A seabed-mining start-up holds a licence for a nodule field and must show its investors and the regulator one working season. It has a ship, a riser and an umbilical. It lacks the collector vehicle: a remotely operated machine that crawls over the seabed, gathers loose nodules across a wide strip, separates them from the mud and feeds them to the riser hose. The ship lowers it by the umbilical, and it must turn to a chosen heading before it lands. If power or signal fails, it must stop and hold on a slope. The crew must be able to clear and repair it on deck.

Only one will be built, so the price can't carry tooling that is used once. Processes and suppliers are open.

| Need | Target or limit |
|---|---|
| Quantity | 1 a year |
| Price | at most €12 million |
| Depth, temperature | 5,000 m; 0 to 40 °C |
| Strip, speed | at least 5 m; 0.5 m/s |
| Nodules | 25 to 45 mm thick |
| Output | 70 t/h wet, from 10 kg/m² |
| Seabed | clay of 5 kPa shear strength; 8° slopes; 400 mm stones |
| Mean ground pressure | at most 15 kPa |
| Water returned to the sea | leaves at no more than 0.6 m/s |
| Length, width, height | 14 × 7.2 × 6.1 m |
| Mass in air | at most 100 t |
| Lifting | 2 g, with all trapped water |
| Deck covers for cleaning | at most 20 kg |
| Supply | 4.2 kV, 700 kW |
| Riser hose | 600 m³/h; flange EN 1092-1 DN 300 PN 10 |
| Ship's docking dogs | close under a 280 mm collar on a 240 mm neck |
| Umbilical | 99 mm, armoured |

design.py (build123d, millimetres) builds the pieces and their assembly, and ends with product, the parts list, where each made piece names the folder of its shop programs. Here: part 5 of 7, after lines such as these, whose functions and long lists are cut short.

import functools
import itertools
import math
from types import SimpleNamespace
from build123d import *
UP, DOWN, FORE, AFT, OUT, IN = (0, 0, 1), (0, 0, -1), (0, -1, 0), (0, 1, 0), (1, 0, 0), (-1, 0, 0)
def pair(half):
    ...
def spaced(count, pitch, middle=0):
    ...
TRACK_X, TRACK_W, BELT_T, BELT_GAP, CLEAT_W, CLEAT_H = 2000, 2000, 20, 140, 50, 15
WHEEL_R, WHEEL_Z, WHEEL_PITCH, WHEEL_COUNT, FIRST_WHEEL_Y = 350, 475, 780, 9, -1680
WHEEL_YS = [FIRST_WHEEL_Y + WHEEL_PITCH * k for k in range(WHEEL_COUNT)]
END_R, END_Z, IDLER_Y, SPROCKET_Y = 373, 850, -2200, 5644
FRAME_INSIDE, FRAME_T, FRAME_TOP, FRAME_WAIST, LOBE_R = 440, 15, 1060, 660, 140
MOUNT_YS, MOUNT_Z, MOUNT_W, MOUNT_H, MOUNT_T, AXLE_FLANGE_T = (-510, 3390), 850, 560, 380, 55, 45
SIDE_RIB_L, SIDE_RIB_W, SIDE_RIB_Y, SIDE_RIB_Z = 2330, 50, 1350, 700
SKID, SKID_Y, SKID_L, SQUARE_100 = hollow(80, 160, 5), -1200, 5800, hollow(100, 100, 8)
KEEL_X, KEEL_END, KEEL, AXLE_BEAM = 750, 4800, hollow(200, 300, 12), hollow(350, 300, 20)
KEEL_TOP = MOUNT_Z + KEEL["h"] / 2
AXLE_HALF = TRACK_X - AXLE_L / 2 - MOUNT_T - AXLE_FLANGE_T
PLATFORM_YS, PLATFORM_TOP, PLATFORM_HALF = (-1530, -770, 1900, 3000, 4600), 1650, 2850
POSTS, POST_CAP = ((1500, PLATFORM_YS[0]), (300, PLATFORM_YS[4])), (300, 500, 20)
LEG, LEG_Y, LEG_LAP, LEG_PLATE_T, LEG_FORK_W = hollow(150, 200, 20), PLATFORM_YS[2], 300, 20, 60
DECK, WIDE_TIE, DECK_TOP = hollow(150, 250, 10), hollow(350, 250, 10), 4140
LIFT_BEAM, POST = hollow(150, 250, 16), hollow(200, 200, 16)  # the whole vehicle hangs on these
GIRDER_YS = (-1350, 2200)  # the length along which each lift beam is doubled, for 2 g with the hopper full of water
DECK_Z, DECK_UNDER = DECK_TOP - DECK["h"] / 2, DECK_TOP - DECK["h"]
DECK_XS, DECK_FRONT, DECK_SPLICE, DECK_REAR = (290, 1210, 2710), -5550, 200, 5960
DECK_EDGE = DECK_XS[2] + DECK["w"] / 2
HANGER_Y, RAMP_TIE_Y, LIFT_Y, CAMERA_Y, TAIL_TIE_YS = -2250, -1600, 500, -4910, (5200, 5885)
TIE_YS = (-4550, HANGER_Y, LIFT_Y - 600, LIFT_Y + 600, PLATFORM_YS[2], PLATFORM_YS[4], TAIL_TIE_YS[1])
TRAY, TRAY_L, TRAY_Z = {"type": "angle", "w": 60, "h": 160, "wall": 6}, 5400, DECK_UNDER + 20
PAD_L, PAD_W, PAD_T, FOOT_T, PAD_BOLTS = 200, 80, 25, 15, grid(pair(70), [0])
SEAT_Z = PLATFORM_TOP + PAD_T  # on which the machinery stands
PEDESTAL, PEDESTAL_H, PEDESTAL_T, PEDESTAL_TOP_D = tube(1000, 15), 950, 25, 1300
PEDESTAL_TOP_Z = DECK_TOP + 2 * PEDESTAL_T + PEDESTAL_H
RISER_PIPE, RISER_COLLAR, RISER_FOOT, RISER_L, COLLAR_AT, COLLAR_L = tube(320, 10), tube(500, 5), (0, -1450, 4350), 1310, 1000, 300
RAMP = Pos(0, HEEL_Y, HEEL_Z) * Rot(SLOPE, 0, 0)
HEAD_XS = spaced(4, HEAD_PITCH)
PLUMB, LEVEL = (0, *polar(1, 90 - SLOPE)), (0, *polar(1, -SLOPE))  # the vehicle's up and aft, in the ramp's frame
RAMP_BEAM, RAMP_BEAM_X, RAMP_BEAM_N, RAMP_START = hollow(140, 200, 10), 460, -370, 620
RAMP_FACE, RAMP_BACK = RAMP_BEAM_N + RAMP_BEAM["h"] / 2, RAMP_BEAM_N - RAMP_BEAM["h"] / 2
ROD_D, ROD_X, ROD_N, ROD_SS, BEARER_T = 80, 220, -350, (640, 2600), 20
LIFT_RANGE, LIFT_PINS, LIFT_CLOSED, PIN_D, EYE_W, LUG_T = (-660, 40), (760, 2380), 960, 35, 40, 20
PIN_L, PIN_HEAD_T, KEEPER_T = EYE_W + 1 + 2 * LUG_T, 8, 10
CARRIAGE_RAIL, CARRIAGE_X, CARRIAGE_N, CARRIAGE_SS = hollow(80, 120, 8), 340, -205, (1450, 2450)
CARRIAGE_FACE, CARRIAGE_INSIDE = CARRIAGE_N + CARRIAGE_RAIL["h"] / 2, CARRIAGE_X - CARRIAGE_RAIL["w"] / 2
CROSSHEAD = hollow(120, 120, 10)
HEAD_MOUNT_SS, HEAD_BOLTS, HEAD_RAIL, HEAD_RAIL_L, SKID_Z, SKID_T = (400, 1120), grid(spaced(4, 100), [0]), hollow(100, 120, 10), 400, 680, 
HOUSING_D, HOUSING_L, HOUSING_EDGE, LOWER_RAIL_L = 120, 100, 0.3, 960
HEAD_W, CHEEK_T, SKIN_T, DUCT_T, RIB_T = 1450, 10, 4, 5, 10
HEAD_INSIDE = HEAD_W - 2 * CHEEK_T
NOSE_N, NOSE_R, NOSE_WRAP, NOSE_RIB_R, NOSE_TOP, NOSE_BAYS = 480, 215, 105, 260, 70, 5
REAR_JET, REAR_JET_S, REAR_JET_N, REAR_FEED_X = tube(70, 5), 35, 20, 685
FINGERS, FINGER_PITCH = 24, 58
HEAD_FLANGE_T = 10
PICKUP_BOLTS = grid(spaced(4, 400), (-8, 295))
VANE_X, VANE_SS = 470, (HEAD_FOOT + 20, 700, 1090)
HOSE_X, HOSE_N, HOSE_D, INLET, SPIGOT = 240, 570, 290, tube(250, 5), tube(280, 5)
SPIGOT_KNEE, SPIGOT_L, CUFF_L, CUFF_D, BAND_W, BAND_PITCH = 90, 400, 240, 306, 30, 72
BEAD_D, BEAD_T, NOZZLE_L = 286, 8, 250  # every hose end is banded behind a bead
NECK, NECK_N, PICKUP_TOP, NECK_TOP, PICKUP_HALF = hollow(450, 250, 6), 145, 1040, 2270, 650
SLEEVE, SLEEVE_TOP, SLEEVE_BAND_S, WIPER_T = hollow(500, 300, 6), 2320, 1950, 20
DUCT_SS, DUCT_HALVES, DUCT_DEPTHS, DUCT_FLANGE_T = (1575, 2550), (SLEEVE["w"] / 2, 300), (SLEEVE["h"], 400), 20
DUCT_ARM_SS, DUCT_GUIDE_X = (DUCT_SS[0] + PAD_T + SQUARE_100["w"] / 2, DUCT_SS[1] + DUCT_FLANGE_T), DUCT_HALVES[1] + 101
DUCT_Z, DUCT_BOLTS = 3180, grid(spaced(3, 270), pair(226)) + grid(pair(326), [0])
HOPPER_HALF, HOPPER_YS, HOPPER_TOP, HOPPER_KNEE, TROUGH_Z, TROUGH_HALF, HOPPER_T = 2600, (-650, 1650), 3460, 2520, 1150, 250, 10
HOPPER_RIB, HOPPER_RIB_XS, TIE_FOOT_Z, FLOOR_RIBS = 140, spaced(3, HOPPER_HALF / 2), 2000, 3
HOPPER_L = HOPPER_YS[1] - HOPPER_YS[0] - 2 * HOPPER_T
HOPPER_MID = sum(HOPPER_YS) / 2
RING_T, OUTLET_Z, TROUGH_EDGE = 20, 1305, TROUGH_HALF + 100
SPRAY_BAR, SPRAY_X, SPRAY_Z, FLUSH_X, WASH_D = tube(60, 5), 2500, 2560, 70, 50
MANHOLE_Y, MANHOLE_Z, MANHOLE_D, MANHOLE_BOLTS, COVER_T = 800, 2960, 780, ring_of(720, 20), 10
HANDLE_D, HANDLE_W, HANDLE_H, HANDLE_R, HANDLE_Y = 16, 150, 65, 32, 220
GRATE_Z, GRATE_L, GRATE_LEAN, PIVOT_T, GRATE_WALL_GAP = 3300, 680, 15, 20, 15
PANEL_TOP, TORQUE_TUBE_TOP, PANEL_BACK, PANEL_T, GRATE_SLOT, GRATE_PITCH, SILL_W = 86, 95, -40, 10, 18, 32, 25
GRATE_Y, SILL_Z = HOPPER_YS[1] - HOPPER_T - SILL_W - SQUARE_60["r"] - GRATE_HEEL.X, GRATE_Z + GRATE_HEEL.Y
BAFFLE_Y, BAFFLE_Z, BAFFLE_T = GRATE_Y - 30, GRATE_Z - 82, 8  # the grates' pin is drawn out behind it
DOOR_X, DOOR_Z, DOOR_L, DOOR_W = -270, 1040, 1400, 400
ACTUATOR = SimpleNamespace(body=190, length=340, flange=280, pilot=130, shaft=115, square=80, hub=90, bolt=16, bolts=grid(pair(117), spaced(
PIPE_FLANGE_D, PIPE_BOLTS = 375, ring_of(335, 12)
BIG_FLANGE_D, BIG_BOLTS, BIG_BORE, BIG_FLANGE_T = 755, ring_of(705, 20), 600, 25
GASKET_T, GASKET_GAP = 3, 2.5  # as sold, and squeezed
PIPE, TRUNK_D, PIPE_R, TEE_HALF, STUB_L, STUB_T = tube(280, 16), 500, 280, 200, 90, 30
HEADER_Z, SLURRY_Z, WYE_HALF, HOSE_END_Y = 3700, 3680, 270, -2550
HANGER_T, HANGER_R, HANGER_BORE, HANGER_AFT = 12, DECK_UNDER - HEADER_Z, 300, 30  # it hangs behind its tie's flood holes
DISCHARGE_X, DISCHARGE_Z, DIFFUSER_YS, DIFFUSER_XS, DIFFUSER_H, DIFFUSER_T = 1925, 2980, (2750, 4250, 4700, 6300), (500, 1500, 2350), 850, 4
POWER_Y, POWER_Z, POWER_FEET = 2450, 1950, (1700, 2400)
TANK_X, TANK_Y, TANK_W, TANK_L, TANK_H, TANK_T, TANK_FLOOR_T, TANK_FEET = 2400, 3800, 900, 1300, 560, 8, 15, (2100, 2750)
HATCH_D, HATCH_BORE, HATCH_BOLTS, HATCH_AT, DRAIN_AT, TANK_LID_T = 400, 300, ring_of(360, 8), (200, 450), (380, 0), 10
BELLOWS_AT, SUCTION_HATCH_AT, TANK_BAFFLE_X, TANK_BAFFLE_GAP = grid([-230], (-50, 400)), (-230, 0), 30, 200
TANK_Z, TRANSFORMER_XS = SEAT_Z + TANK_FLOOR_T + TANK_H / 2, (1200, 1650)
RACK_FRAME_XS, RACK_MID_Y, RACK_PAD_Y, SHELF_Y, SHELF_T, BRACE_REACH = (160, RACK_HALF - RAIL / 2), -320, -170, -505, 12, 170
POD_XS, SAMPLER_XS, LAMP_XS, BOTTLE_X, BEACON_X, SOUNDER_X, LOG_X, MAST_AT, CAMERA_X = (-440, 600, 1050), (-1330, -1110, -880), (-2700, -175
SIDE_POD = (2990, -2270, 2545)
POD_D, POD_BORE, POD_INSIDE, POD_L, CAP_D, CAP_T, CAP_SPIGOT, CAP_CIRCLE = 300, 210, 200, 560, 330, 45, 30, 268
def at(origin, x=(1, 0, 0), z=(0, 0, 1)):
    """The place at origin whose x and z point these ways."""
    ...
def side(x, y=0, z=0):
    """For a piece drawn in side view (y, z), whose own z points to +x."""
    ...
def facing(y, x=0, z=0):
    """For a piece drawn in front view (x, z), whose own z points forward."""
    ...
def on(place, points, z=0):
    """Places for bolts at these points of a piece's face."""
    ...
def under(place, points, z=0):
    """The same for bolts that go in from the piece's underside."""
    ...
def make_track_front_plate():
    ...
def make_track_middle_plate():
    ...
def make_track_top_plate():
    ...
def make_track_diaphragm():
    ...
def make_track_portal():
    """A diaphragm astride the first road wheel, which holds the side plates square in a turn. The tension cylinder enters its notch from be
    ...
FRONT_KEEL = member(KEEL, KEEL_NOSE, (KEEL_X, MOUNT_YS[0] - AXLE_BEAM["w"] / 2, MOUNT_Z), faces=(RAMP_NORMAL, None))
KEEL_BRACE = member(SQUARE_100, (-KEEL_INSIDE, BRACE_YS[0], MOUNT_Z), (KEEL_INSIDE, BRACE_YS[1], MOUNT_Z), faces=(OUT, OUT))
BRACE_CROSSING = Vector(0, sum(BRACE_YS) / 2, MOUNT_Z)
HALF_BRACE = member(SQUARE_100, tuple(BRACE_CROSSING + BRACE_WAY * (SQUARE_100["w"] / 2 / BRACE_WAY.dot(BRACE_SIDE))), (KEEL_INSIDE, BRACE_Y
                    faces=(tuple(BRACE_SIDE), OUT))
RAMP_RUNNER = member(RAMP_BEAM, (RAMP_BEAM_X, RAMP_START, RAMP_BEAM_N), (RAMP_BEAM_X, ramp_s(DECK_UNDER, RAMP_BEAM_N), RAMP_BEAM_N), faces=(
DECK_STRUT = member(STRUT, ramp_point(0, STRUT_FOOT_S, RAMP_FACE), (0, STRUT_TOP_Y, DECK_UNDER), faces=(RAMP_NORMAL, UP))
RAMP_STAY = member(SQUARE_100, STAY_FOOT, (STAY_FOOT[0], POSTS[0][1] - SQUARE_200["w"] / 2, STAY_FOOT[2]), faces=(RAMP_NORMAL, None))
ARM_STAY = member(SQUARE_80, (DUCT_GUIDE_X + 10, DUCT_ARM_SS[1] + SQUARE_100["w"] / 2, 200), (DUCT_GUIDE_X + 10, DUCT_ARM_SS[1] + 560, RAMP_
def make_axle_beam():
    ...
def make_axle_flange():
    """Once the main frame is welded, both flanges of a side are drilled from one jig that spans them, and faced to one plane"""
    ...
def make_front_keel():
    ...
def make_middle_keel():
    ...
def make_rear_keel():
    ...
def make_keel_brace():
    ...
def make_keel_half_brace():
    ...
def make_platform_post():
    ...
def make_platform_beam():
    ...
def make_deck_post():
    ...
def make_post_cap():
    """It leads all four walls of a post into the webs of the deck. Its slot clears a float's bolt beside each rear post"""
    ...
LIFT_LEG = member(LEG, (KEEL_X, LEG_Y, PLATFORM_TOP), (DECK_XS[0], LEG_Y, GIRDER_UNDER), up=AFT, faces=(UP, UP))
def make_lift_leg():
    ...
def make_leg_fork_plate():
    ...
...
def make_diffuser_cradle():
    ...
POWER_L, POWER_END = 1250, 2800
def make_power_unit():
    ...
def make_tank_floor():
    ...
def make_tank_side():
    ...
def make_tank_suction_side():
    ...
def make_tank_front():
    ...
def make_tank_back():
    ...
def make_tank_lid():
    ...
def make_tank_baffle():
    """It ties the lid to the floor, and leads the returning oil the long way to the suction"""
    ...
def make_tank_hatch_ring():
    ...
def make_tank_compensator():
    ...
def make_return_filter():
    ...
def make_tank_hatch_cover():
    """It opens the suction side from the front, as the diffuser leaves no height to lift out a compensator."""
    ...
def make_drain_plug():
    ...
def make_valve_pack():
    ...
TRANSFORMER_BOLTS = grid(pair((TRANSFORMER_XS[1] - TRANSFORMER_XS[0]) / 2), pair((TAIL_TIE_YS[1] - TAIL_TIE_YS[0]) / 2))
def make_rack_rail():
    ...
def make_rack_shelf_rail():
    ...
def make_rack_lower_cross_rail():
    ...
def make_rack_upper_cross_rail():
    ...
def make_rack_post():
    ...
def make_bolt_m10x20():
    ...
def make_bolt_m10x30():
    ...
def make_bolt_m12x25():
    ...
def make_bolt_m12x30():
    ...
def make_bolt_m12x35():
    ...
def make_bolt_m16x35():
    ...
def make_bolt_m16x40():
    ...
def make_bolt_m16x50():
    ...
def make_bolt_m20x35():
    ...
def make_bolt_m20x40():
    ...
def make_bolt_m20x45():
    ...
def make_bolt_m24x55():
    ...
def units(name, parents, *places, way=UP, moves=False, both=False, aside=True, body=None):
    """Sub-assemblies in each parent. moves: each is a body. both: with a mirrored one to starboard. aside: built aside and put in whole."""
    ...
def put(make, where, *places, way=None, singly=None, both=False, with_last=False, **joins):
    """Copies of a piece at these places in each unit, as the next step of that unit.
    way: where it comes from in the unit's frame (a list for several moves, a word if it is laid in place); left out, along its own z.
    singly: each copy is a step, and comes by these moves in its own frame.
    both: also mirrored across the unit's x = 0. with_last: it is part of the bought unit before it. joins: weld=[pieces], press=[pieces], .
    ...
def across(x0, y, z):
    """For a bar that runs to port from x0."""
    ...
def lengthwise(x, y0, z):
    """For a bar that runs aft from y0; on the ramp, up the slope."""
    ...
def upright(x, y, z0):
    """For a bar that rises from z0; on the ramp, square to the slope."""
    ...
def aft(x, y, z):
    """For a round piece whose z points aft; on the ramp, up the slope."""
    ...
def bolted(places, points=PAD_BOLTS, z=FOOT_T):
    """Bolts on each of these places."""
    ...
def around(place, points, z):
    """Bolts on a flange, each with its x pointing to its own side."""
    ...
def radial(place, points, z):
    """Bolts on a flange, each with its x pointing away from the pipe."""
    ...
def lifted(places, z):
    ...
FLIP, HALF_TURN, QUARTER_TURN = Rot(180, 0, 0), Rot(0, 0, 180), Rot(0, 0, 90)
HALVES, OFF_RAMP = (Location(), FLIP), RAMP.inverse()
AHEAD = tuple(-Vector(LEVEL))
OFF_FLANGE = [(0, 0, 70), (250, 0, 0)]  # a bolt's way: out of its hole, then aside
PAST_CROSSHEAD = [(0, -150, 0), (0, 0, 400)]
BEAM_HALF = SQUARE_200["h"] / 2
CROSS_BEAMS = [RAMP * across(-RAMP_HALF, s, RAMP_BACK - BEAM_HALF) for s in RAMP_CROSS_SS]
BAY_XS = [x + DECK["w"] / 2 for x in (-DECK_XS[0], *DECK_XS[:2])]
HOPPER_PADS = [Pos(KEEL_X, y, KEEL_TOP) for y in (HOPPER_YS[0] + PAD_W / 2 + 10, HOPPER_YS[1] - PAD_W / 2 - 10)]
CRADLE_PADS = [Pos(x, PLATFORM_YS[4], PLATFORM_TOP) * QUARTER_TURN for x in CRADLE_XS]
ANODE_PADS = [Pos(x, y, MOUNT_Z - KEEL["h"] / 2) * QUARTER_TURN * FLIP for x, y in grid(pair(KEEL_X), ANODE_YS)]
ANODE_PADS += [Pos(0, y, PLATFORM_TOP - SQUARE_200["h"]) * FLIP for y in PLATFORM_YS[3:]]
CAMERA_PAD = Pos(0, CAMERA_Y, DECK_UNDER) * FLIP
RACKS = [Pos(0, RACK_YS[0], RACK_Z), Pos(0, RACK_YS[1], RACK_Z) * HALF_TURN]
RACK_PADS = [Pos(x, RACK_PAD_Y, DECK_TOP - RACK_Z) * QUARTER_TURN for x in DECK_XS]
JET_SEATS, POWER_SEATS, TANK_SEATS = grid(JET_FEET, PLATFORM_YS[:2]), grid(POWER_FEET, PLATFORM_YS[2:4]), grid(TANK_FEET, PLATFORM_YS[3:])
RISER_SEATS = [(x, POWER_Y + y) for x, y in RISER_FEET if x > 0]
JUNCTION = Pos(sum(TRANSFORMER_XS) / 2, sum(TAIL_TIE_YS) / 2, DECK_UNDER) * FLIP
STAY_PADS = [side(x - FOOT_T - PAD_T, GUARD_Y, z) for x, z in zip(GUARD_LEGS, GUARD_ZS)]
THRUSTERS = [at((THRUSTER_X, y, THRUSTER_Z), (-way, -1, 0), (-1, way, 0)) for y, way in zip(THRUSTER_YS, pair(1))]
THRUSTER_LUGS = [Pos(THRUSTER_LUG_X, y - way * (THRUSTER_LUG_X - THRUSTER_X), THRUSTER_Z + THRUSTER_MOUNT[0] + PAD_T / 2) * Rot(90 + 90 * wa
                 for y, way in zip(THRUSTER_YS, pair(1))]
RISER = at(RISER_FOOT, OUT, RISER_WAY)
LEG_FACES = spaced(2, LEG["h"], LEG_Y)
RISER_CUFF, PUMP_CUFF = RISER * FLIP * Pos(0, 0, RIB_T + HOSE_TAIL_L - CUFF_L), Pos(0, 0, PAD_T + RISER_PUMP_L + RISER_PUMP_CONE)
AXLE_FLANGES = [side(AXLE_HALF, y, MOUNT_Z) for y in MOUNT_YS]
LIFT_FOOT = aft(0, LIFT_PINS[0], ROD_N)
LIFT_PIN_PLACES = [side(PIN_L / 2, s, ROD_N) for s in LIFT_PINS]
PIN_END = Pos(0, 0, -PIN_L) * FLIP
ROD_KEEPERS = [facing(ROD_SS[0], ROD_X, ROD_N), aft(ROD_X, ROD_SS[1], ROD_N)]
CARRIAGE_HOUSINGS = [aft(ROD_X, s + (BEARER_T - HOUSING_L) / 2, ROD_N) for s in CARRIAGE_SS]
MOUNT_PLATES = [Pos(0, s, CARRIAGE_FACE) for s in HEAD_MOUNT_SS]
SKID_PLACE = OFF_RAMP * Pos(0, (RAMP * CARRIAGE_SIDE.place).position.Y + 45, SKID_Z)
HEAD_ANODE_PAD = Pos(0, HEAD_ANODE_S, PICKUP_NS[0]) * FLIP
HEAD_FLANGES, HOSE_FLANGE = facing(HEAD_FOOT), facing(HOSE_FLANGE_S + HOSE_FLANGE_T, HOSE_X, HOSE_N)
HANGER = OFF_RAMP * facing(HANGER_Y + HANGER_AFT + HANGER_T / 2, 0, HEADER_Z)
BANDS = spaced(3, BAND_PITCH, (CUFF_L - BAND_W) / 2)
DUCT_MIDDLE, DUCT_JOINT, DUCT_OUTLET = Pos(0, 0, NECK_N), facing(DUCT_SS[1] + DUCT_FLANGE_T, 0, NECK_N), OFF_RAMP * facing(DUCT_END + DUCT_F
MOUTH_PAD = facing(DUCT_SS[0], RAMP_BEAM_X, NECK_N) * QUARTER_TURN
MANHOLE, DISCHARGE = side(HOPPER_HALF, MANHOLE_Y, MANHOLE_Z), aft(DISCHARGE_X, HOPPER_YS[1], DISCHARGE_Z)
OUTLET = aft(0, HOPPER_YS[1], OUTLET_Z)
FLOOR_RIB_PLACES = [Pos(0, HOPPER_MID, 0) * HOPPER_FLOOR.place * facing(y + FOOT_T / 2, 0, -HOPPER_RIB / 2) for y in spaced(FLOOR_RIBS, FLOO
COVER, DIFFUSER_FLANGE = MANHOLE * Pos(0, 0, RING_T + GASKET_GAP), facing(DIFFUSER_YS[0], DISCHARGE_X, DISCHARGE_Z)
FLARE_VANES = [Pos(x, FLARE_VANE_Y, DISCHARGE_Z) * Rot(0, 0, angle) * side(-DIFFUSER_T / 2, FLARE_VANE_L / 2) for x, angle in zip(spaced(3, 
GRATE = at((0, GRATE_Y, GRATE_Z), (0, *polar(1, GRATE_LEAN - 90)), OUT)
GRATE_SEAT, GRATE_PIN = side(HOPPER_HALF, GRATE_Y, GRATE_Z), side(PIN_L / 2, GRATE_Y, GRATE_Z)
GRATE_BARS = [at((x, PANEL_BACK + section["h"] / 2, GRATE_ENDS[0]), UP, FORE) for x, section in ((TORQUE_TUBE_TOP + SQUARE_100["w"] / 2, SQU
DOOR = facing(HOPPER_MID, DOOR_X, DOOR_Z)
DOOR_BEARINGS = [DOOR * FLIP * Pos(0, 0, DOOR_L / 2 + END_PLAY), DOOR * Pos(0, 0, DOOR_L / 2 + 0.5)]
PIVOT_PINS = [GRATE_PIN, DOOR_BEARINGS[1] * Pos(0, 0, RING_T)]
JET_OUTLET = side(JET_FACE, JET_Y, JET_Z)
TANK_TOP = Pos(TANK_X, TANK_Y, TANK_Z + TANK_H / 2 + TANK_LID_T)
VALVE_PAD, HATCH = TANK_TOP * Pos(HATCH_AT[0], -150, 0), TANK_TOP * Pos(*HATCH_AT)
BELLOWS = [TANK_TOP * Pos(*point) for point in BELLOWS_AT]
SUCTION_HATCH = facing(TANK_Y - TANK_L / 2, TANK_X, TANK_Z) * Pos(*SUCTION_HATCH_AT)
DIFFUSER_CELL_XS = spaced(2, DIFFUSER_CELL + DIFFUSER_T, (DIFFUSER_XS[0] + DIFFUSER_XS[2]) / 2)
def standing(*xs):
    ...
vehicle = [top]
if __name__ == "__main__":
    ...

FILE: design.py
    stations = units("station", vehicle, *[Pos(x, 0, 0) * RAMP for x in HEAD_XS], aside=False)
    pedestal = units("pedestal", vehicle, Pos(0, LIFT_Y, DECK_TOP))
    riser = units("riser coupling", vehicle)
    termination = units("umbilical termination", vehicle, Pos(0, LIFT_Y, PEDESTAL_TOP_Z))

    jet_pumps = units("jet pump", vehicle, JET_OUTLET * Pos(0, 0, -JET_L), way=[(0, 0, 40), (0, 1300, 0), (3000, 0, 0)], both=True)
    jet_rotors = units("jet pump rotor", jet_pumps, moves=True, aside=False)
    hopper = units("hopper", vehicle, way=[(0, 0, 120), (6000, 0, 0)])
    grates = units("grate", hopper, GRATE, way=[(0, -45, 0), (0, 0, -30), (0, -300, 0), (0, 0, 900)], moves=True, both=True)
    grate_shafts = [SimpleNamespace(**vars(grate) | {"name": grate.name + " shaft", "aside": False}) for grate in grates]
    door = units("dump door", hopper, DOOR, way=DOWN, moves=True)
    door_shaft = units("door shaft", hopper, aside=False, body=door[0].name)
    covers = units("manhole cover", hopper, COVER, way=OUT, both=True)
    suction = units("suction spool", vehicle, way=DOWN)
    riser_pump = units("riser pump", vehicle, Pos(0, POWER_Y, SEAT_Z), way=[(0, 0, 40), (0, 900, 0), (3600, 0, 0)])
    riser_rotor = units("riser pump rotor", riser_pump, Pos(0, 0, PAD_T), moves=True, aside=False)
    discharge_pumps = units("discharge pump", vehicle, DISCHARGE * Pos(0, 0, DISCHARGE_GAP), way=(1500, 0, 0), both=True)
    discharge_rotors = units("discharge pump rotor", discharge_pumps, moves=True, aside=False)
    diffusers = units("diffuser", vehicle, way=AFT, both=True)
    tanks = units("oil tank", vehicle, way=[(0, 0, 45), (1500, 0, 0)], both=True)
    outer_headers = units("outer header", vehicle, way=[(0, 1400, 0), (1600, 0, 0)], both=True)
    inner_headers = units("inner header", vehicle, way=[(0, 1400, 0), (3000, 0, 0)], both=True)
    trunks = units("jet trunk", vehicle, way=OUT, both=True)

    lifts = units("head lift", stations, moves=True, aside=False)
    carriages = units("carriage", lifts)
    elbows = units("duct elbow", stations, way=AHEAD)
    funnels = units("duct funnel", stations, way=AHEAD)
    heads = units("head", lifts, way=FORE)
    noses = units("nose", heads, way=FORE)
    pickups = units("pickup", heads, way=AFT)
    manifolds = units("manifold", heads, way=AFT)
    spigots = units("spigot", heads, Pos(-HOSE_X, 0, 0), Pos(HOSE_X, 0, 0), way=AFT)
    gauge_frames = units("gauge frame", lifts[::3])
    gauges = units("height gauge", gauge_frames, moves=True, aside=False)
    feelers = units("feeler", gauges, way=FORE)

    tracks = units("track", vehicle, Pos(TRACK_X, 0, 0), way=OUT, both=True)
    wheels = units("road wheel", tracks, *[Pos(0, y, WHEEL_Z) for y in WHEEL_YS], way=DOWN, moves=True)
    yokes = units("yoke", tracks, way=FORE)
    idlers = units("idler", tracks, Pos(0, IDLER_Y, END_Z), way=FORE, moves=True)
    drives = units("final drive", tracks, side(-FRAME_INSIDE, SPROCKET_Y, END_Z), way=OUT)
    sprockets = units("sprocket", drives, moves=True, aside=False)
    drive_wheels = units("drive wheel", sprockets, Pos(0, 0, FRAME_INSIDE), way=(0, 0, 600))
    suns = units("drive motor", drives, moves=True, aside=False)
    stays = units("track stay", vehicle, way=OUT, both=True)

    thrusters = units("thruster", vehicle, *THRUSTERS, way=(0, 0, -130), both=True)
    propellers = units("propeller", thrusters, moves=True, aside=False)
    racks = units("rack", vehicle, *RACKS)
    front_rack, rear_rack = racks[:1], racks[1:]
    pods = units("rack pod", front_rack, *standing(*POD_XS)) + units("side pod", vehicle, Pos(SIDE_POD), way=[(0, 0, POD_GUARD_H + 100), (600, 0, 0)], both=True)
    lids = units("pod lid", pods)

    keels = [make_front_keel, make_middle_keel, make_rear_keel, make_axle_beam]
    deck = [make_front_deck_beam, make_rear_deck_beam, make_front_lift_beam, make_rear_lift_beam, make_centre_tie, make_inner_tie, make_outer_tie, make_ramp_tie]
    lower_walls = [make_hopper_flush_wall, make_hopper_outlet_wall]
    hopper_ends = [make_hopper_front_wall, make_hopper_rear_wall, *lower_walls]
    fittings = [make_pipe_flange, make_pipe_bend, make_pipe_tee, make_header_pipe, make_suction_pipe, make_trunk_flange, make_trunk_bend, make_pipe_wye]
    manifold_walls = [make_manifold_flange, make_manifold_back, make_manifold_front, make_manifold_side, make_manifold_crotch]
    tank_walls = [make_tank_floor, make_tank_side, make_tank_suction_side, make_tank_front, make_tank_back]
    track_sides = [make_track_top_plate, make_track_diaphragm, make_track_portal, make_track_front_plate, make_track_middle_plate]
    rails = [make_rack_rail, make_rack_lower_cross_rail, make_rack_shelf_rail, make_rack_post, make_rack_upper_cross_rail]

    assembly = Compound(children=[
        *put(make_middle_keel, vehicle, lengthwise(KEEL_X, MOUNT_YS[0] + AXLE_BEAM["w"] / 2, MOUNT_Z), both=True),  # Middle keel
        *put(make_axle_beam, vehicle, *[across(-AXLE_HALF, y, MOUNT_Z) for y in MOUNT_YS], weld=keels),  # Axle beam
        *put(make_axle_flange, vehicle, *AXLE_FLANGES, both=True, weld=keels),  # Axle flange
        *put(make_front_keel, vehicle, FRONT_KEEL.place, both=True, weld=keels),  # Front keel
        *put(make_rear_keel, vehicle, lengthwise(KEEL_X, MOUNT_YS[1] + AXLE_BEAM["w"] / 2, MOUNT_Z), both=True, weld=keels),  # Rear keel
        *put(make_keel_brace, vehicle, KEEL_BRACE.place, weld=keels),  # Keel brace
        *put(make_keel_half_brace, vehicle, HALF_BRACE.place, Pos(BRACE_CROSSING) * HALF_TURN * Pos(-BRACE_CROSSING) * HALF_BRACE.place, weld=[*keels, make_keel_brace]),  # Keel half brace
        *put(make_platform_post, vehicle, *[upright(KEEL_X, y, KEEL_TOP) for y in PLATFORM_YS], way=UP, both=True, weld=keels[:3]),  # Platform post
        *put(make_platform_beam, vehicle, *[across(-PLATFORM_HALF, y, PLATFORM_TOP - BEAM_HALF) for y in PLATFORM_YS], weld=[make_platform_post]),  # Platform beam
        *put(make_platform_end_plate, vehicle, STAY_PADS[0], both=True, weld=[make_platform_beam]),  # Platform end plate
        *put(make_seat, vehicle, *on(Location(), JET_SEATS + POWER_SEATS + TANK_SEATS + RISER_SEATS, PLATFORM_TOP), both=True, weld=[make_platform_beam]),  # Seat
        *put(make_pad, vehicle, *HOPPER_PADS, *CRADLE_PADS, both=True, weld=[*keels, make_platform_beam]),  # Pad
        *put(make_pad, vehicle, *ANODE_PADS, weld=[*keels, make_platform_beam]),  # Pad
        *put(make_deck_post, vehicle, *[upright(x, y, PLATFORM_TOP) for x, y in POSTS], way=UP, both=True, weld=[make_platform_beam]),  # Deck post

        *put(make_post_cap, vehicle, *[Pos(*post, DECK_UNDER - POST_CAP[2]) * spin for post, spin in zip(POSTS, (HALF_TURN, Location()))], both=True, weld=[make_deck_post]),  # Post cap
        *put(make_ramp_stay, vehicle, RAMP_STAY.place, both=True, weld=[make_deck_post]),  # Ramp stay
        *put(make_ramp_cross_beam, vehicle, *CROSS_BEAMS, weld=[make_front_keel, make_ramp_stay]),  # Ramp cross beam
        *put(make_ramp_beam, stations, RAMP_RUNNER.place, both=True, weld=[make_ramp_cross_beam]),  # Ramp beam
        *put(make_front_lift_beam, vehicle, lengthwise(DECK_XS[0], DECK_FRONT, DECK_Z), both=True, weld=[make_ramp_beam]),  # Front lift beam
        *put(make_front_deck_beam, vehicle, *[lengthwise(x, DECK_FRONT, DECK_Z) for x in DECK_XS[1:]], both=True, weld=[make_ramp_beam]),  # Front deck beam
        *put(make_rear_lift_beam, vehicle, lengthwise(DECK_XS[0], DECK_SPLICE, DECK_Z), both=True, weld=[*deck, make_post_cap]),  # Rear lift beam
        *put(make_rear_deck_beam, vehicle, *[lengthwise(x, DECK_SPLICE, DECK_Z) for x in DECK_XS[1:]], both=True, weld=[*deck, make_post_cap]),  # Rear deck beam
        *put(make_lift_girder, vehicle, lengthwise(DECK_XS[0], GIRDER_YS[0], DECK_UNDER - LIFT_BEAM["h"] / 2), way=[(0, 0, -300), (230, 0, 0), (0, 7500, 0)], both=True, weld=[make_front_lift_beam, make_rear_lift_beam]),  # Lift girder
        *put(make_lift_leg, vehicle, LIFT_LEG.place, way=AFT, both=True, weld=[make_platform_beam, make_lift_girder]),  # Lift leg
        *put(make_leg_fork_plate, vehicle, facing(LEG_FACES[0]), facing(LEG_FACES[1] + LEG_PLATE_T), way=DOWN, both=True, weld=[make_lift_leg, make_lift_girder]),  # Leg fork plate
        *put(make_leg_foot_plate, vehicle, facing(LEG_FACES[0]), way=FORE, both=True, weld=[make_lift_leg, make_platform_beam, make_platform_post]),  # Leg foot plate
        *put(make_leg_foot_plate, vehicle, facing(LEG_FACES[1] + LEG_PLATE_T), way=AFT, both=True, weld=[make_lift_leg, make_platform_beam, make_platform_post]),  # Leg foot plate
        *put(make_keel_lap_plate, vehicle, *[side(KEEL_X, LEG_Y, KEEL_TOP) * half * Pos(0, 0, KEEL["w"] / 2) for half in HALVES], both=True, weld=[make_middle_keel, make_platform_post]),  # Keel lap plate
        *put(make_centre_tie, vehicle, *[across(BAY_XS[0], y, DECK_Z) for y in (CAMERA_Y, RAMP_TIE_Y, *TIE_YS)], weld=[*deck, make_post_cap]),  # Centre tie
        *put(make_inner_tie, vehicle, *[across(BAY_XS[1], y, DECK_Z) for y in (RAMP_TIE_Y, *TIE_YS)], both=True, weld=[*deck, make_post_cap]),  # Inner tie
        *put(make_outer_tie, vehicle, *[across(BAY_XS[2], y, DECK_Z) for y in TIE_YS], both=True, weld=deck),  # Outer tie
        *put(make_outer_tie, vehicle, across(BAY_XS[2], TAIL_TIE_YS[0], DECK_Z), weld=deck),  # Outer tie
        *put(make_ramp_tie, vehicle, across(BAY_XS[2], RAMP_TIE_Y, DECK_Z), both=True, weld=[*deck, make_post_cap, make_ramp_beam]),  # Ramp tie
        *put(make_deck_strut, vehicle, *[Pos(x, 0, 0) * DECK_STRUT.place for x in DECK_XS[::2]], way=FORE, both=True, weld=[make_ramp_beam, make_front_deck_beam, make_front_lift_beam]),  # Deck strut
        *put(make_cable_rail, vehicle, across(-DECK_EDGE, DECK_FRONT - SQUARE_100["w"] / 2, DECK_Z + PAD_T), way=FORE, weld=deck),  # Cable rail
        *put(make_cable_tray, vehicle, *[lengthwise(DECK_EDGE, y, TRAY_Z) * HALF_TURN for y in (0, TRAY_L + 100)], way=OUT, both=True, weld=deck),  # Cable tray
        *put(make_thruster_lug, vehicle, *THRUSTER_LUGS, way=DOWN, both=True, weld=deck),  # Thruster lug
        *put(make_pad, vehicle, *[rack * pad for rack in RACKS for pad in RACK_PADS], both=True, weld=deck),  # Pad
        *put(make_pad, vehicle, CAMERA_PAD, weld=deck),  # Pad
        *put(make_seat, vehicle, *on(JUNCTION, TRANSFORMER_BOLTS), weld=deck),  # Seat
        *put(make_pipe_hanger, stations, HANGER, way=Vector(AHEAD) * 300, weld=[make_inner_tie, make_outer_tie]),  # Pipe hanger
        *put(make_hanger_gusset, stations, OFF_RAMP * side(HOSE_X + HANGER_R, HANGER_Y, HEADER_Z), way=Vector(AHEAD) * 300, both=True, weld=[*deck, make_pipe_hanger]),  # Hanger gusset
        *put(make_trunk_stay, vehicle, TRUNK_STAY.place, way=OUT, both=True, weld=[make_ramp_cross_beam]),  # Trunk stay
        *put(make_trunk_stay_plate, vehicle, STAY_PLATE, way=AFT, both=True, weld=[make_trunk_stay]),  # Trunk stay plate
        *put(make_pod_shelf, vehicle, Pos(SIDE_POD) * Pos(0, 0, -SHELF_T), way=OUT, both=True, weld=[make_ramp_beam]),  # Pod shelf
        *put(make_pod_guard, vehicle, Pos(SIDE_POD) * side(CAP_D / 2 + 5, 0, POD_GUARD_H / 2), both=True, weld=[make_pod_shelf]),  # Pod guard
        *put(make_rod_bearer, stations, facing(ROD_SS[0] + BEARER_T), facing(ROD_SS[1]), way=UP, weld=[make_ramp_beam, make_ramp_cross_beam]),  # Rod bearer
        *put(make_cylinder_foot_lug, stations, at((PIN_L / 2 - LUG_T, LIFT_PINS[0], ROD_N), UP, OUT), way=UP, both=True, weld=[make_ramp_cross_beam]),  # Cylinder foot lug
        *put(make_duct_arm, stations, upright(RAMP_BEAM_X, DUCT_ARM_SS[0], RAMP_FACE), upright(DUCT_GUIDE_X, DUCT_ARM_SS[1], RAMP_FACE), way=UP, both=True, weld=[make_ramp_beam]),  # Duct arm
        *put(make_duct_arm_stay, stations, ARM_STAY.place, way=IN, both=True, weld=[make_ramp_beam, make_duct_arm]),  # Duct arm stay
        *put(make_pad, stations, MOUTH_PAD * Pos(0, 0, -PAD_T), both=True, weld=[make_duct_arm]),  # Pad
        *put(make_pedestal_base, pedestal, weld=deck),  # Pedestal base
        *put(make_pedestal_tube, pedestal, upright(0, 0, PEDESTAL_T), way=UP, weld=[make_pedestal_base]),  # Pedestal tube
        *put(make_pedestal_web, pedestal, *[Rot(0, 0, 45 + 90 * k) * facing(PEDESTAL_T / 2, 0, PEDESTAL_T) for k in range(4)], way=UP, weld=[make_pedestal_base, make_pedestal_tube]),  # Pedestal web
        *put(make_bullet_seat, pedestal, Pos(0, 0, 2 * PEDESTAL_T + PEDESTAL_H - BULLET_SEAT_T), weld=[make_pedestal_web]),  # Bullet seat
        *put(make_pedestal_gusset, pedestal, *[Rot(0, 0, 45 + 90 * k) * facing(LUG_T / 2, 0, PEDESTAL_T) for k in range(4)], way=UP, weld=[make_pedestal_base, make_pedestal_tube]),  # Pedestal gusset
        *put(make_pedestal_top, pedestal, Pos(0, 0, PEDESTAL_T + PEDESTAL_H), weld=[make_pedestal_tube, make_pedestal_gusset, make_bullet_seat]),  # Pedestal top
        *put(make_riser_base, riser, Pos(0, 0, DECK_TOP), weld=deck),  # Riser base
        *put(make_riser_cheek, riser, side(RISER_PIPE["d"] / 2), both=True, weld=[make_riser_base]),  # Riser cheek
        *put(make_riser_cheek_rib, riser, RISER * at(((RISER_PIPE["d"] + SIDE_RIB_W) / 2 + FOOT_T, -RIB_T / 2, COLLAR_AT / 2), UP, AFT), way=OUT, both=True, weld=[make_riser_cheek]),  # Riser cheek rib
        *put(make_riser_pipe, riser, RISER * upright(0, 0, 0), way=UP, weld=[make_riser_cheek]),  # Riser pipe
        *put(make_riser_reducer, riser, RISER * FLIP, weld=[make_riser_pipe]),  # Riser reducer
        *put(make_riser_hose_tail, riser, RISER * FLIP * upright(0, 0, RIB_T), way=-RISER_WAY, weld=[make_riser_reducer]),  # Riser hose tail
        *put(make_hose_bead, riser, RISER_CUFF * Pos(0, 0, CUFF_L - BEAD_T), weld=[make_riser_hose_tail]),  # Hose bead
        *put(make_riser_collar_ring, riser, RISER * Pos(0, 0, COLLAR_AT - RIB_T), way=RISER_WAY * 400, weld=[make_riser_pipe]),  # Riser collar ring
        *put(make_riser_collar, riser, RISER * upright(0, 0, COLLAR_AT), way=RISER_WAY * 400, weld=[make_riser_collar_ring]),  # Riser collar
        *put(make_riser_collar_ring, riser, RISER * Pos(0, 0, COLLAR_AT + COLLAR_L), way=RISER_WAY * 400, weld=[make_riser_pipe, make_riser_collar]),  # Riser collar ring
        *put(make_riser_flange, riser, RISER * Pos(0, 0, RISER_L), weld=[make_riser_pipe]),  # Riser flange

        *put(make_jet_pump_casing, jet_pumps),  # Jet pump casing
        *put(make_jet_pump_rotor, jet_rotors, with_last=True),  # Jet pump rotor
        *put(make_bolt_m20x45, vehicle, *on(Location(), JET_SEATS, SEAT_Z + PAD_T), way=(0, 0, 700), both=True),  # Bolt M20x45, thread lock

        *put(make_hopper_trough, hopper, Pos(0, HOPPER_MID, TROUGH_Z - 10)),  # Hopper trough
        *put(make_hopper_flush_wall, hopper, facing(HOPPER_YS[0] + HOPPER_T), way=FORE, both=True, weld=[make_hopper_trough, *hopper_ends]),  # Hopper flush wall
        *put(make_hopper_outlet_wall, hopper, facing(HOPPER_YS[1]), way=AFT, both=True, weld=[make_hopper_trough, *hopper_ends]),  # Hopper outlet wall
        *put(make_hopper_floor, hopper, *[Pos(0, y, 0) * HOPPER_FLOOR.place for y in spaced(2, HOPPER_L / 2, HOPPER_MID)], both=True, weld=[make_hopper_floor, make_hopper_trough, *lower_walls]),  # Hopper floor
        *put(make_hopper_floor_rib, hopper, *FLOOR_RIB_PLACES, singly=[FORE], both=True, weld=[make_hopper_floor, *lower_walls]),  # Hopper floor rib
        *put(make_hopper_tie, hopper, *[side(x - FOOT_T / 2) for x in HOPPER_RIB_XS], way=UP, weld=lower_walls),  # Hopper tie
        *put(make_hopper_front_wall, hopper, facing(HOPPER_YS[0] + HOPPER_T), both=True, weld=hopper_ends),  # Hopper front wall
        *put(make_hopper_rear_wall, hopper, facing(HOPPER_YS[1]), way=AFT, both=True, weld=hopper_ends),  # Hopper rear wall
        *put(make_hopper_side, hopper, side(HOPPER_HALF - HOPPER_T), both=True, weld=[*hopper_ends, make_hopper_floor]),  # Hopper side
        *put(make_spray_bar, hopper, lengthwise(SPRAY_X, HOPPER_INSIDE[0], SPRAY_Z), way=UP, both=True, weld=hopper_ends),  # Spray bar
        *put(make_foot, hopper, *lifted(HOPPER_PADS, PAD_T), way=DOWN, both=True, weld=hopper_ends),  # Foot
        *put(make_tapped_duct_flange, hopper, *[facing(HOPPER_YS[0], x, DUCT_Z) for x in HEAD_XS], weld=hopper_ends),  # Tapped duct flange
        *put(make_big_flange, hopper, DISCHARGE, both=True, weld=[make_hopper_rear_wall]),  # Big flange
        *put(make_manhole_ring, hopper, MANHOLE, both=True, weld=[make_hopper_side]),  # Manhole ring
        *put(make_outlet_flange, hopper, OUTLET, weld=hopper_ends),  # Outlet flange
        *put(make_grate_actuator_plate, hopper, GRATE_SEAT, both=True, weld=[make_hopper_side]),  # Grate actuator plate
        *put(make_door_actuator_plate, hopper, DOOR_BEARINGS[0], way=DOWN, weld=[make_hopper_trough]),  # Door actuator plate
        *put(make_pivot_plate, hopper, DOOR_BEARINGS[1], weld=[make_hopper_trough]),  # Pivot plate
        *put(make_hopper_centre_rib, hopper, side(-FOOT_T / 2), way=UP, weld=[make_hopper_front_wall, make_hopper_rear_wall, make_hopper_tie]),  # Hopper centre rib
        *put(make_grate_sill, hopper, Pos((HOPPER_HALF - HOPPER_T + FOOT_T / 2) / 2, HOPPER_INSIDE[1] - SILL_W / 2, SILL_Z - RING_T / 2), both=True, weld=[make_hopper_rear_wall]),  # Grate sill
        *put(make_grate_baffle, hopper, facing(BAFFLE_Y), way=UP, both=True, weld=[make_hopper_side, make_hopper_centre_rib]),  # Grate baffle
        *put(make_grate_torque_tube, grates, GRATE_BARS[0]),  # Grate torque tube
        *put(make_grate_drive_rib, grates, Pos(0, 0, GRATE_ENDS[1]), weld=[make_grate_torque_tube]),  # Grate drive rib
        *put(make_grate_bar, grates, GRATE_BARS[1], weld=[make_grate_drive_rib]),  # Grate bar
        *put(make_grate_pivot_rib, grates, Pos(0, 0, GRATE_ENDS[0] - PIVOT_T), way=DOWN, weld=[make_grate_torque_tube, make_grate_bar]),  # Grate pivot rib
        *put(make_grate_panel, grates, at((0, PANEL_BACK, sum(GRATE_ENDS) / 2), DOWN, FORE), weld=[make_grate_torque_tube, make_grate_bar, make_grate_drive_rib, make_grate_pivot_rib]),  # Grate panel
        *put(make_grate_bush, grates, Pos(0, 0, GRATE_ENDS[0] - PIVOT_T) * FLIP, press=[make_grate_pivot_rib]),  # Grate bush
        *put(make_dump_door, door, at((-DOOR_X, DOOR_UNDER, 0), OUT, AFT)),  # Dump door
        *put(make_door_bar, door, upright(-DOOR_X, DOOR_UNDER - SQUARE_100["h"] / 2, PIVOT_T - DOOR_L / 2), way=FORE, weld=[make_dump_door]),  # Door bar
        *put(make_door_drive_rib, door, Pos(0, 0, -DOOR_L / 2), way=FORE, weld=[make_dump_door, make_door_bar]),  # Door drive rib
        *put(make_door_pivot_rib, door, Pos(0, 0, DOOR_L / 2 - PIVOT_T), way=FORE, weld=[make_dump_door, make_door_bar]),  # Door pivot rib
        *put(make_pivot_pin, hopper, *PIVOT_PINS),  # Pivot pin
        *put(make_pivot_spacer, hopper, PIVOT_PINS[1] * PIN_END * FLIP * Pos(0, 0, 0.25), way=AFT),  # Pivot spacer
        *put(make_pin_keeper, hopper, *[pin * PIN_END for pin in PIVOT_PINS]),  # Pin keeper
        *put(make_bolt_m12x25, hopper, *[pin * PIN_END * Pos(0, 0, PIN_HEAD_T) for pin in PIVOT_PINS]),  # Bolt M12x25, thread lock
        *put(make_grate_actuator_body, hopper, GRATE_SEAT * Pos(0, 0, PAD_T), both=True),  # Grate actuator body
        *put(make_grate_actuator_shaft, grate_shafts, Pos(0, 0, HOPPER_HALF + PAD_T), with_last=True),  # Grate actuator shaft
        *put(make_door_actuator_body, hopper, DOOR_BEARINGS[0] * Pos(0, 0, RING_T), way=[(0, 70, 0), (0, 0, -300)]),  # Door actuator body
        *put(make_door_actuator_shaft, door_shaft, DOOR_BEARINGS[0] * Pos(0, 0, RING_T), with_last=True),  # Door actuator shaft
        *put(make_bolt_m16x40, hopper, *on(GRATE_SEAT, ACTUATOR.bolts, PAD_T + RING_T), both=True),  # Bolt M16x40, thread lock
        *put(make_bolt_m16x40, hopper, *on(DOOR_BEARINGS[0], ACTUATOR.bolts, 2 * RING_T)),  # Bolt M16x40, thread lock
        *put(make_hopper_roof_rib, hopper, *[side(x - FOOT_T / 2) for x in HOPPER_RIB_XS[::2]], way=UP, weld=[make_hopper_front_wall, make_hopper_rear_wall, make_hopper_tie, make_grate_baffle]),  # Hopper roof rib
        *put(make_hopper_roof, hopper, *[Pos(x, HOPPER_MID, HOPPER_TOP) for x in spaced(4, HOPPER_HALF / 2)], weld=[*hopper_ends, make_hopper_side, make_hopper_roof, make_hopper_roof_rib, make_hopper_centre_rib, make_grate_baffle]),  # Hopper roof
        *put(make_manhole_gasket, hopper, COVER * Pos(0, 0, -GASKET_T), both=True),  # Manhole gasket
        *put(make_manhole_cover, covers),  # Manhole cover
        *put(make_cover_handle, covers, *[Pos(y, 0, COVER_T) * QUARTER_TURN for y in pair(HANDLE_Y)], weld=[make_manhole_cover]),  # Cover handle
        *put(make_bolt_m12x30, hopper, *on(COVER, MANHOLE_BOLTS, COVER_T), both=True),  # Bolt M12x30, thread lock
        *put(make_bolt_m16x35, vehicle, *bolted(lifted(HOPPER_PADS, PAD_T)), both=True),  # Bolt M16x35, thread lock

        *put(make_riser_pump_casing, riser_pump),  # Riser pump casing
        *put(make_riser_pump_rotor, riser_rotor, with_last=True),  # Riser pump rotor
        *put(make_hose_cuff, riser_pump, PUMP_CUFF, press=[make_riser_pump_casing]),  # Hose cuff
        *put(make_hose_clamp, riser_pump, *[PUMP_CUFF * Pos(0, 0, z) for z in BANDS], clamp=[make_hose_cuff]),  # Hose clamp
        *put(make_hose_cuff, vehicle, RISER_CUFF, way=RISER_WAY * -260, press=[make_riser_hose_tail]),  # Hose cuff
        *put(make_hose_clamp, vehicle, *[RISER_CUFF * Pos(0, 0, z) for z in BANDS], way=RISER_WAY * -CUFF_L, clamp=[make_hose_cuff]),  # Hose clamp
        *put(make_bolt_m20x45, vehicle, *on(Location(), [(x, POWER_Y + y) for x, y in RISER_FEET], SEAT_Z + PAD_T), way=[(0, 0, 80), (0, 160, 0)]),  # Bolt M20x45, thread lock
        *put(make_pipe_flange, suction, OUTLET * Pos(0, 0, PAD_T)),  # Pipe flange
        *put(make_suction_pipe, suction, lengthwise(0, HOPPER_YS[1] + PAD_T + STUB_L, OUTLET_Z), way=AFT, weld=fittings),  # Suction pipe
        *put(make_pipe_bend, suction, at((0, POWER_Y - PIPE_R, OUTLET_Z), UP, AFT), weld=fittings),  # Pipe bend
        *put(make_pipe_flange, suction, Pos(0, POWER_Y, SEAT_Z) * FLIP, way=UP, weld=fittings),  # Pipe flange
        *put(make_bolt_m16x50, vehicle, *bolted([OUTLET * Pos(0, 0, PAD_T), Pos(0, POWER_Y, SEAT_Z) * FLIP], PIPE_BOLTS, STUB_T), singly=[UP]),  # Bolt M16x50, thread lock
        *put(make_big_gasket, vehicle, DISCHARGE * Pos(0, 0, DISCHARGE_GAP - GASKET_T), both=True),  # Big gasket
        *put(make_discharge_pump_casing, discharge_pumps),  # Discharge pump casing
        *put(make_discharge_pump_rotor, discharge_rotors, with_last=True),  # Discharge pump rotor
        *put(make_bolt_m24x55, vehicle, *radial(DISCHARGE, BIG_BOLTS, DISCHARGE_GAP + STUB_T), singly=[(0, 0, 70), (100, 0, 0)], both=True),  # Bolt M24x55, thread lock
        *put(make_power_unit, vehicle, side(POWER_END - POWER_L, POWER_Y, POWER_Z), both=True),  # Power unit
        *put(make_bolt_m20x45, vehicle, *on(Location(), POWER_SEATS, SEAT_Z + PAD_T), way=(0, 0, 550), both=True),  # Bolt M20x45, thread lock
        *put(make_tank_floor, tanks, Pos(TANK_X, TANK_Y, SEAT_Z)),  # Tank floor
        *put(make_tank_side, tanks, side(TANK_X + TANK_W / 2 - TANK_T, TANK_Y, TANK_Z), way=UP, weld=tank_walls),  # Tank side
        *put(make_tank_suction_side, tanks, side(TANK_X - TANK_W / 2, TANK_Y, TANK_Z), way=UP, weld=tank_walls),  # Tank suction side
        *put(make_tank_front, tanks, facing(TANK_Y - TANK_L / 2 + TANK_T, TANK_X, TANK_Z), way=UP, weld=tank_walls),  # Tank front
        *put(make_tank_back, tanks, facing(TANK_Y + TANK_L / 2, TANK_X, TANK_Z), way=UP, weld=tank_walls),  # Tank back
        *put(make_tank_baffle, tanks, side(TANK_X + TANK_BAFFLE_X, TANK_Y + TANK_BAFFLE_GAP / 2, TANK_Z), way=UP, weld=tank_walls),  # Tank baffle
        *put(make_tank_lid, tanks, TANK_TOP * Pos(0, 0, -TANK_LID_T), weld=[*tank_walls, make_tank_baffle]),  # Tank lid
        *put(make_tank_hatch_ring, tanks, HATCH, *BELLOWS, SUCTION_HATCH, weld=[make_tank_lid, make_tank_front]),  # Tank hatch ring
        *put(make_pad, tanks, VALVE_PAD, weld=[make_tank_lid]),  # Pad
        *put(make_valve_pack, tanks, VALVE_PAD * Pos(0, 0, PAD_T)),  # Valve pack
        *put(make_bolt_m16x35, tanks, *bolted([VALVE_PAD * Pos(0, 0, PAD_T)])),  # Bolt M16x35, thread lock

        *put(make_drain_plug, tanks, *under(Pos(TANK_X, TANK_Y, SEAT_Z), [DRAIN_AT])),  # Drain plug
        *put(make_return_filter, tanks, HATCH * Pos(0, 0, RING_T)),  # Return filter
        *put(make_tank_compensator, tanks, *lifted(BELLOWS, RING_T)),  # Tank compensator
        *put(make_tank_hatch_cover, tanks, SUCTION_HATCH * Pos(0, 0, RING_T)),  # Tank hatch cover
        *put(make_bolt_m10x30, tanks, *bolted([HATCH, *BELLOWS, SUCTION_HATCH], HATCH_BOLTS, RING_T + FOOT_T)),  # Bolt M10x30, thread lock
        *put(make_bolt_m20x35, vehicle, *on(Location(), TANK_SEATS, SEAT_Z + TANK_FLOOR_T), singly=[UP], both=True),  # Bolt M20x35, thread lock

        *put(make_big_gasket, vehicle, DIFFUSER_FLANGE * Pos(0, 0, DISCHARGE_GAP - GASKET_T), way=AFT, both=True),  # Big gasket
        *put(make_flare_plate, diffusers, Pos(0, 0, DIFFUSER_ZS[0])),  # Flare plate
        *put(make_flare_inner_wall, diffusers, FLARE_INNER.place, way=UP, weld=[make_flare_plate]),  # Flare inner wall
        *put(make_flare_outer_wall, diffusers, FLARE_OUTER.place, way=UP, weld=[make_flare_plate]),  # Flare outer wall
        *put(make_flare_vane, diffusers, *FLARE_VANES, way=UP, weld=[make_flare_plate]),  # Flare vane
        *put(make_flare_plate, diffusers, Pos(0, 0, DIFFUSER_ZS[1] - DIFFUSER_T), weld=[make_flare_inner_wall, make_flare_outer_wall, make_flare_vane]),  # Flare plate
        *put(make_diffuser_inlet, diffusers, facing(DIFFUSER_START, DISCHARGE_X, DISCHARGE_Z), weld=[make_flare_plate, make_flare_outer_wall]),  # Diffuser inlet
        *put(make_big_flange, diffusers, DIFFUSER_FLANGE, weld=[make_diffuser_inlet]),  # Big flange
        *put(make_diffuser_floor, diffusers, *[Pos(x, 0, 0) * DIFFUSER_FLOOR.place for x in DIFFUSER_CELL_XS], way=DOWN, weld=[make_flare_plate]),  # Diffuser floor
        *put(make_diffuser_cheek, diffusers, *[side(DIFFUSER_XS[0] + k * (DIFFUSER_CELL + DIFFUSER_T)) for k in range(3)], way=AFT, weld=[make_diffuser_floor]),  # Diffuser cheek
        *put(make_diffuser_roof, diffusers, *[Pos(x, 0, 0) * DIFFUSER_ROOF.place for x in DIFFUSER_CELL_XS], weld=[make_flare_plate, make_diffuser_cheek]),  # Diffuser roof
        *put(make_diffuser_cradle, diffusers, facing(PLATFORM_YS[4] + 6), way=DOWN, weld=[make_diffuser_floor]),  # Diffuser cradle
        *put(make_foot, diffusers, *lifted(CRADLE_PADS, PAD_T), way=DOWN, weld=[make_diffuser_cradle]),  # Foot
        *put(make_bolt_m24x55, vehicle, *around(DIFFUSER_FLANGE, BIG_BOLTS, DISCHARGE_GAP + STUB_T), singly=OFF_FLANGE, both=True),  # Bolt M24x55, thread lock
        *put(make_bolt_m16x35, vehicle, *bolted(lifted(CRADLE_PADS, PAD_T)), singly=[UP], both=True),  # Bolt M16x35, thread lock

        *put(make_lift_cylinder_barrel, stations, LIFT_FOOT, way=UP),  # Lift cylinder barrel
        *put(make_lift_cylinder_rod, lifts, LIFT_FOOT * Pos(0, 0, LIFT_PINS[1] - LIFT_PINS[0] - LIFT_CLOSED), with_last=True),  # Lift cylinder rod
        *put(make_pivot_pin, stations, LIFT_PIN_PLACES[0]),  # Pivot pin
        *put(make_pin_keeper, stations, LIFT_PIN_PLACES[0] * PIN_END),  # Pin keeper
        *put(make_bolt_m12x25, stations, LIFT_PIN_PLACES[0] * PIN_END * Pos(0, 0, PIN_HEAD_T)),  # Bolt M12x25, thread lock
        *put(make_carriage_lower_plate, carriages, facing(CARRIAGE_SS[0] + BEARER_T)),  # Carriage lower plate
        *put(make_carriage_rail, carriages, CARRIAGE_SIDE.place, way=OUT, both=True, weld=[make_carriage_lower_plate]),  # Carriage rail
        *put(make_carriage_upper_plate, carriages, facing(CARRIAGE_SS[1] + BEARER_T), way=AFT, weld=[make_carriage_rail]),  # Carriage upper plate
        *put(make_carriage_mount_plate, carriages, *MOUNT_PLATES, weld=[make_carriage_rail]),  # Carriage mount plate
        *put(make_carriage_gusset, carriages, *[facing(s + FOOT_T / 2) for s in spaced(2, PAD_L - FOOT_T, HEAD_MOUNT_SS[1])], way=DOWN, both=True, weld=[make_carriage_rail, make_carriage_mount_plate]),  # Carriage gusset
        *put(make_carriage_skid, carriages, SKID_PLACE, way=FORE, weld=[make_carriage_rail]),  # Carriage skid
        *put(make_carriage_crosshead, carriages, across(-CARRIAGE_INSIDE, CARRIAGE_SS[1] - CROSSHEAD["w"] / 2, CARRIAGE_N), way=UP, weld=[make_carriage_rail, make_carriage_upper_plate]),  # Carriage crosshead
        *put(make_cylinder_rod_lug, carriages, at((PIN_L / 2 - LUG_T, LIFT_PINS[1], ROD_N), FORE, OUT), way=FORE, both=True, weld=[make_carriage_upper_plate, make_carriage_crosshead]),  # Cylinder rod lug
        *put(make_bush_housing, carriages, *CARRIAGE_HOUSINGS, both=True, weld=[make_carriage_lower_plate, make_carriage_upper_plate]),  # Bush housing
        *put(make_guide_bush, carriages, *lifted(CARRIAGE_HOUSINGS, HOUSING_L), both=True, press=[make_bush_housing], snap=[make_bush_housing]),  # Guide bush
        *put(make_guide_rod, stations, aft(ROD_X, ROD_SS[0], ROD_N), way=FORE, both=True),  # Guide rod
        *put(make_rod_keeper, stations, ROD_KEEPERS[0], both=True),  # Rod keeper
        *put(make_rod_keeper, stations, ROD_KEEPERS[1], singly=[(0, 0, 150)], both=True),  # Rod keeper
        *put(make_bolt_m20x40, stations, *lifted(ROD_KEEPERS, KEEPER_T), singly=[(0, 0, 130)], both=True),  # Bolt M20x40, thread lock
        *put(make_pivot_pin, lifts, LIFT_PIN_PLACES[1], way=[(100, 0, 0), *PAST_CROSSHEAD]),  # Pivot pin
        *put(make_pin_keeper, lifts, LIFT_PIN_PLACES[1] * PIN_END, way=[(-30, 0, 0), *PAST_CROSSHEAD]),  # Pin keeper
        *put(make_bolt_m12x25, lifts, LIFT_PIN_PLACES[1] * PIN_END * Pos(0, 0, PIN_HEAD_T), way=[(-50, 0, 0), *PAST_CROSSHEAD]),  # Bolt M12x25, thread lock

        *put(make_duct_floor, elbows, OFF_RAMP * DUCT_FLOOR.place),  # Duct floor
        *put(make_duct_cheek, elbows, OFF_RAMP * side(DUCT_OPENING[0] / 2), both=True, weld=[make_duct_floor]),  # Duct cheek
        *put(make_duct_roof, elbows, OFF_RAMP * DUCT_ROOF.place, weld=[make_duct_cheek]),  # Duct roof
        *put(make_tapped_duct_flange, elbows, DUCT_JOINT * Pos(0, 0, -DUCT_FLANGE_T), weld=[make_duct_floor, make_duct_cheek, make_duct_roof]),  # Tapped duct flange
        *put(make_duct_flange, elbows, DUCT_OUTLET, way=LEVEL, weld=[make_duct_floor, make_duct_cheek, make_duct_roof]),  # Duct flange
        *put(make_bolt_m12x35, stations, *on(DUCT_OUTLET, DUCT_BOLTS, DUCT_FLANGE_T), singly=[UP]),  # Bolt M12x35, thread lock
        *put(make_duct_mouth, funnels, facing(DUCT_SS[0], 0, NECK_N)),  # Duct mouth
        *put(make_duct_sleeve, funnels, lengthwise(0, DUCT_SS[0], NECK_N), way=AFT, weld=[make_duct_mouth]),  # Duct sleeve
        *put(make_duct_band, funnels, aft(0, SLEEVE_BAND_S, NECK_N), way=(0, 400, 0), weld=[make_duct_sleeve]),  # Duct band
        *put(make_duct_collar, funnels, aft(0, SLEEVE_TOP, NECK_N), weld=[make_duct_sleeve]),  # Duct collar
        *put(make_duct_side, funnels, DUCT_MIDDLE * DUCT_SIDE.place, way=AFT, both=True, weld=[make_duct_collar]),  # Duct side
        *put(make_duct_face, funnels, DUCT_MIDDLE * DUCT_FACE.place, way=DOWN, weld=[make_duct_collar, make_duct_side]),  # Duct face
        *put(make_duct_face, funnels, DUCT_MIDDLE * Rot(0, 180, 0) * DUCT_FACE.place, way=UP, weld=[make_duct_collar, make_duct_side]),  # Duct face
        *put(make_duct_flange, funnels, DUCT_JOINT, way=AFT, weld=[make_duct_face, make_duct_side]),  # Duct flange
        *put(make_bolt_m12x35, stations, *on(DUCT_JOINT, DUCT_BOLTS, DUCT_FLANGE_T), singly=[(0, 0, 100)]),  # Bolt M12x35, thread lock
        *put(make_bolt_m16x35, stations, *bolted([MOUTH_PAD]), both=True),  # Bolt M16x35, thread lock

        *put(make_nose_top_plate, noses, facing(NOSE_TOP + HEAD_FLANGE_T)),  # Nose top plate
        *put(make_coanda_plate, noses, COANDA_PLATE.place, way=FORE, weld=[make_nose_top_plate]),  # Coanda plate
        *put(make_nose_skin, noses, NOSE_SKIN.place, way=FORE, weld=[make_nose_top_plate]),  # Nose skin
        *put(make_guide_finger, noses, *[side(x - SKIN_T / 2) for x in spaced(FINGERS, FINGER_PITCH)], way=DOWN, weld=[make_coanda_plate]),  # Guide finger
        *put(make_rear_jet_tube, noses, across(-HEAD_INSIDE / 2, REAR_JET_S, REAR_JET_N), way=DOWN),  # Rear jet tube
        *put(make_nose_cheek, noses, side(HEAD_INSIDE / 2), both=True, weld=[make_nose_top_plate, make_coanda_plate, make_nose_skin, make_rear_jet_tube]),  # Nose cheek
        *put(make_nose_rib, noses, *[side(x - RIB_T / 2) for x in spaced(NOSE_BAYS - 1, HEAD_W / NOSE_BAYS)], way=FORE, weld=[make_nose_top_plate, make_nose_skin]),  # Nose rib
        *put(make_nose_boss, noses, side(HEAD_W / 2, REAR_JET_S, REAR_JET_N), both=True, weld=[make_nose_cheek]),  # Nose boss
        *put(make_drain_plug, noses, side(HEAD_W / 2, REAR_JET_S, REAR_JET_N), both=True),  # Drain plug
        *put(make_pickup_flange, pickups, HEAD_FLANGES),  # Pickup flange
        *put(make_pickup_face, pickups, Pos(0, 0, PICKUP_NS[0]), Pos(0, 0, PICKUP_NS[1] - DUCT_T), way=AFT, weld=[make_pickup_flange]),  # Pickup face
        *put(make_pickup_side, pickups, PICKUP_SIDE.place, way=OUT, both=True, weld=[make_pickup_flange, make_pickup_face]),  # Pickup side
        *put(make_pickup_gusset, pickups, *[side(x) for x in (160, 235, 555)], way=DOWN, both=True, weld=[make_pickup_flange, make_pickup_face]),  # Pickup gusset
        *put(make_neck_collar, pickups, aft(0, PICKUP_TOP, NECK_N), weld=[make_pickup_face, make_pickup_side]),  # Neck collar
        *put(make_pickup_neck, pickups, lengthwise(0, PICKUP_TOP + HEAD_FLANGE_T, NECK_N), way=AFT, weld=[make_neck_collar]),  # Pickup neck
        *put(make_head_lower_rail, pickups, across(-LOWER_RAIL_L / 2, HEAD_MOUNT_SS[0], HEAD_RAIL_N), way=DOWN, weld=[make_pickup_face]),  # Head lower rail
        *put(make_head_rail, pickups, across(-HEAD_RAIL_L / 2, HEAD_MOUNT_SS[1], HEAD_RAIL_N), way=DOWN, weld=[make_pickup_neck]),  # Head rail
        *put(make_head_pad, pickups, *lifted(MOUNT_PLATES, BEARER_T), way=DOWN, weld=[make_head_rail, make_head_lower_rail]),  # Head pad
        *put(make_neck_wiper, pickups, aft(0, NECK_TOP - WIPER_T, NECK_N), glue=[make_pickup_neck]),  # Neck wiper
        *put(make_pad, pickups, HEAD_ANODE_PAD, weld=[make_pickup_face]),  # Pad
        *put(make_bolt_m10x20, heads, *under(HEAD_FLANGES, PICKUP_BOLTS[::2]), way=[(0, 35, 0), (0, 0, -120)]),  # Bolt M10x20, thread lock
        *put(make_bolt_m10x20, heads, *under(HEAD_FLANGES, PICKUP_BOLTS[1::2])),  # Bolt M10x20, thread lock
        *put(make_anode, heads, HEAD_ANODE_PAD * Pos(0, 0, PAD_T)),  # Anode
        *put(make_bolt_m16x35, heads, *bolted([HEAD_ANODE_PAD * Pos(0, 0, PAD_T)]), way=(0, 0, -130)),  # Bolt M16x35, thread lock
        *put(make_manifold_flange, manifolds, HEAD_FLANGES),  # Manifold flange
        *put(make_manifold_back, manifolds, MANIFOLD_BACK.place, way=AFT, weld=manifold_walls),  # Manifold back
        *put(make_manifold_side, manifolds, MANIFOLD_SIDE.place, way=UP, both=True, weld=manifold_walls),  # Manifold side
        *put(make_manifold_crotch, manifolds, CROTCH_SIDE.place, way=UP, both=True, weld=[make_manifold_back]),  # Manifold crotch
        *put(make_manifold_short_vane, manifolds, *[side(x - DUCT_T / 2) for x in spaced(3, VANE_X)], way=UP, weld=[make_manifold_back]),  # Manifold short vane
        *put(make_manifold_long_vane, manifolds, side(HOSE_X - DUCT_T / 2), way=UP, both=True, weld=[make_manifold_back]),  # Manifold long vane
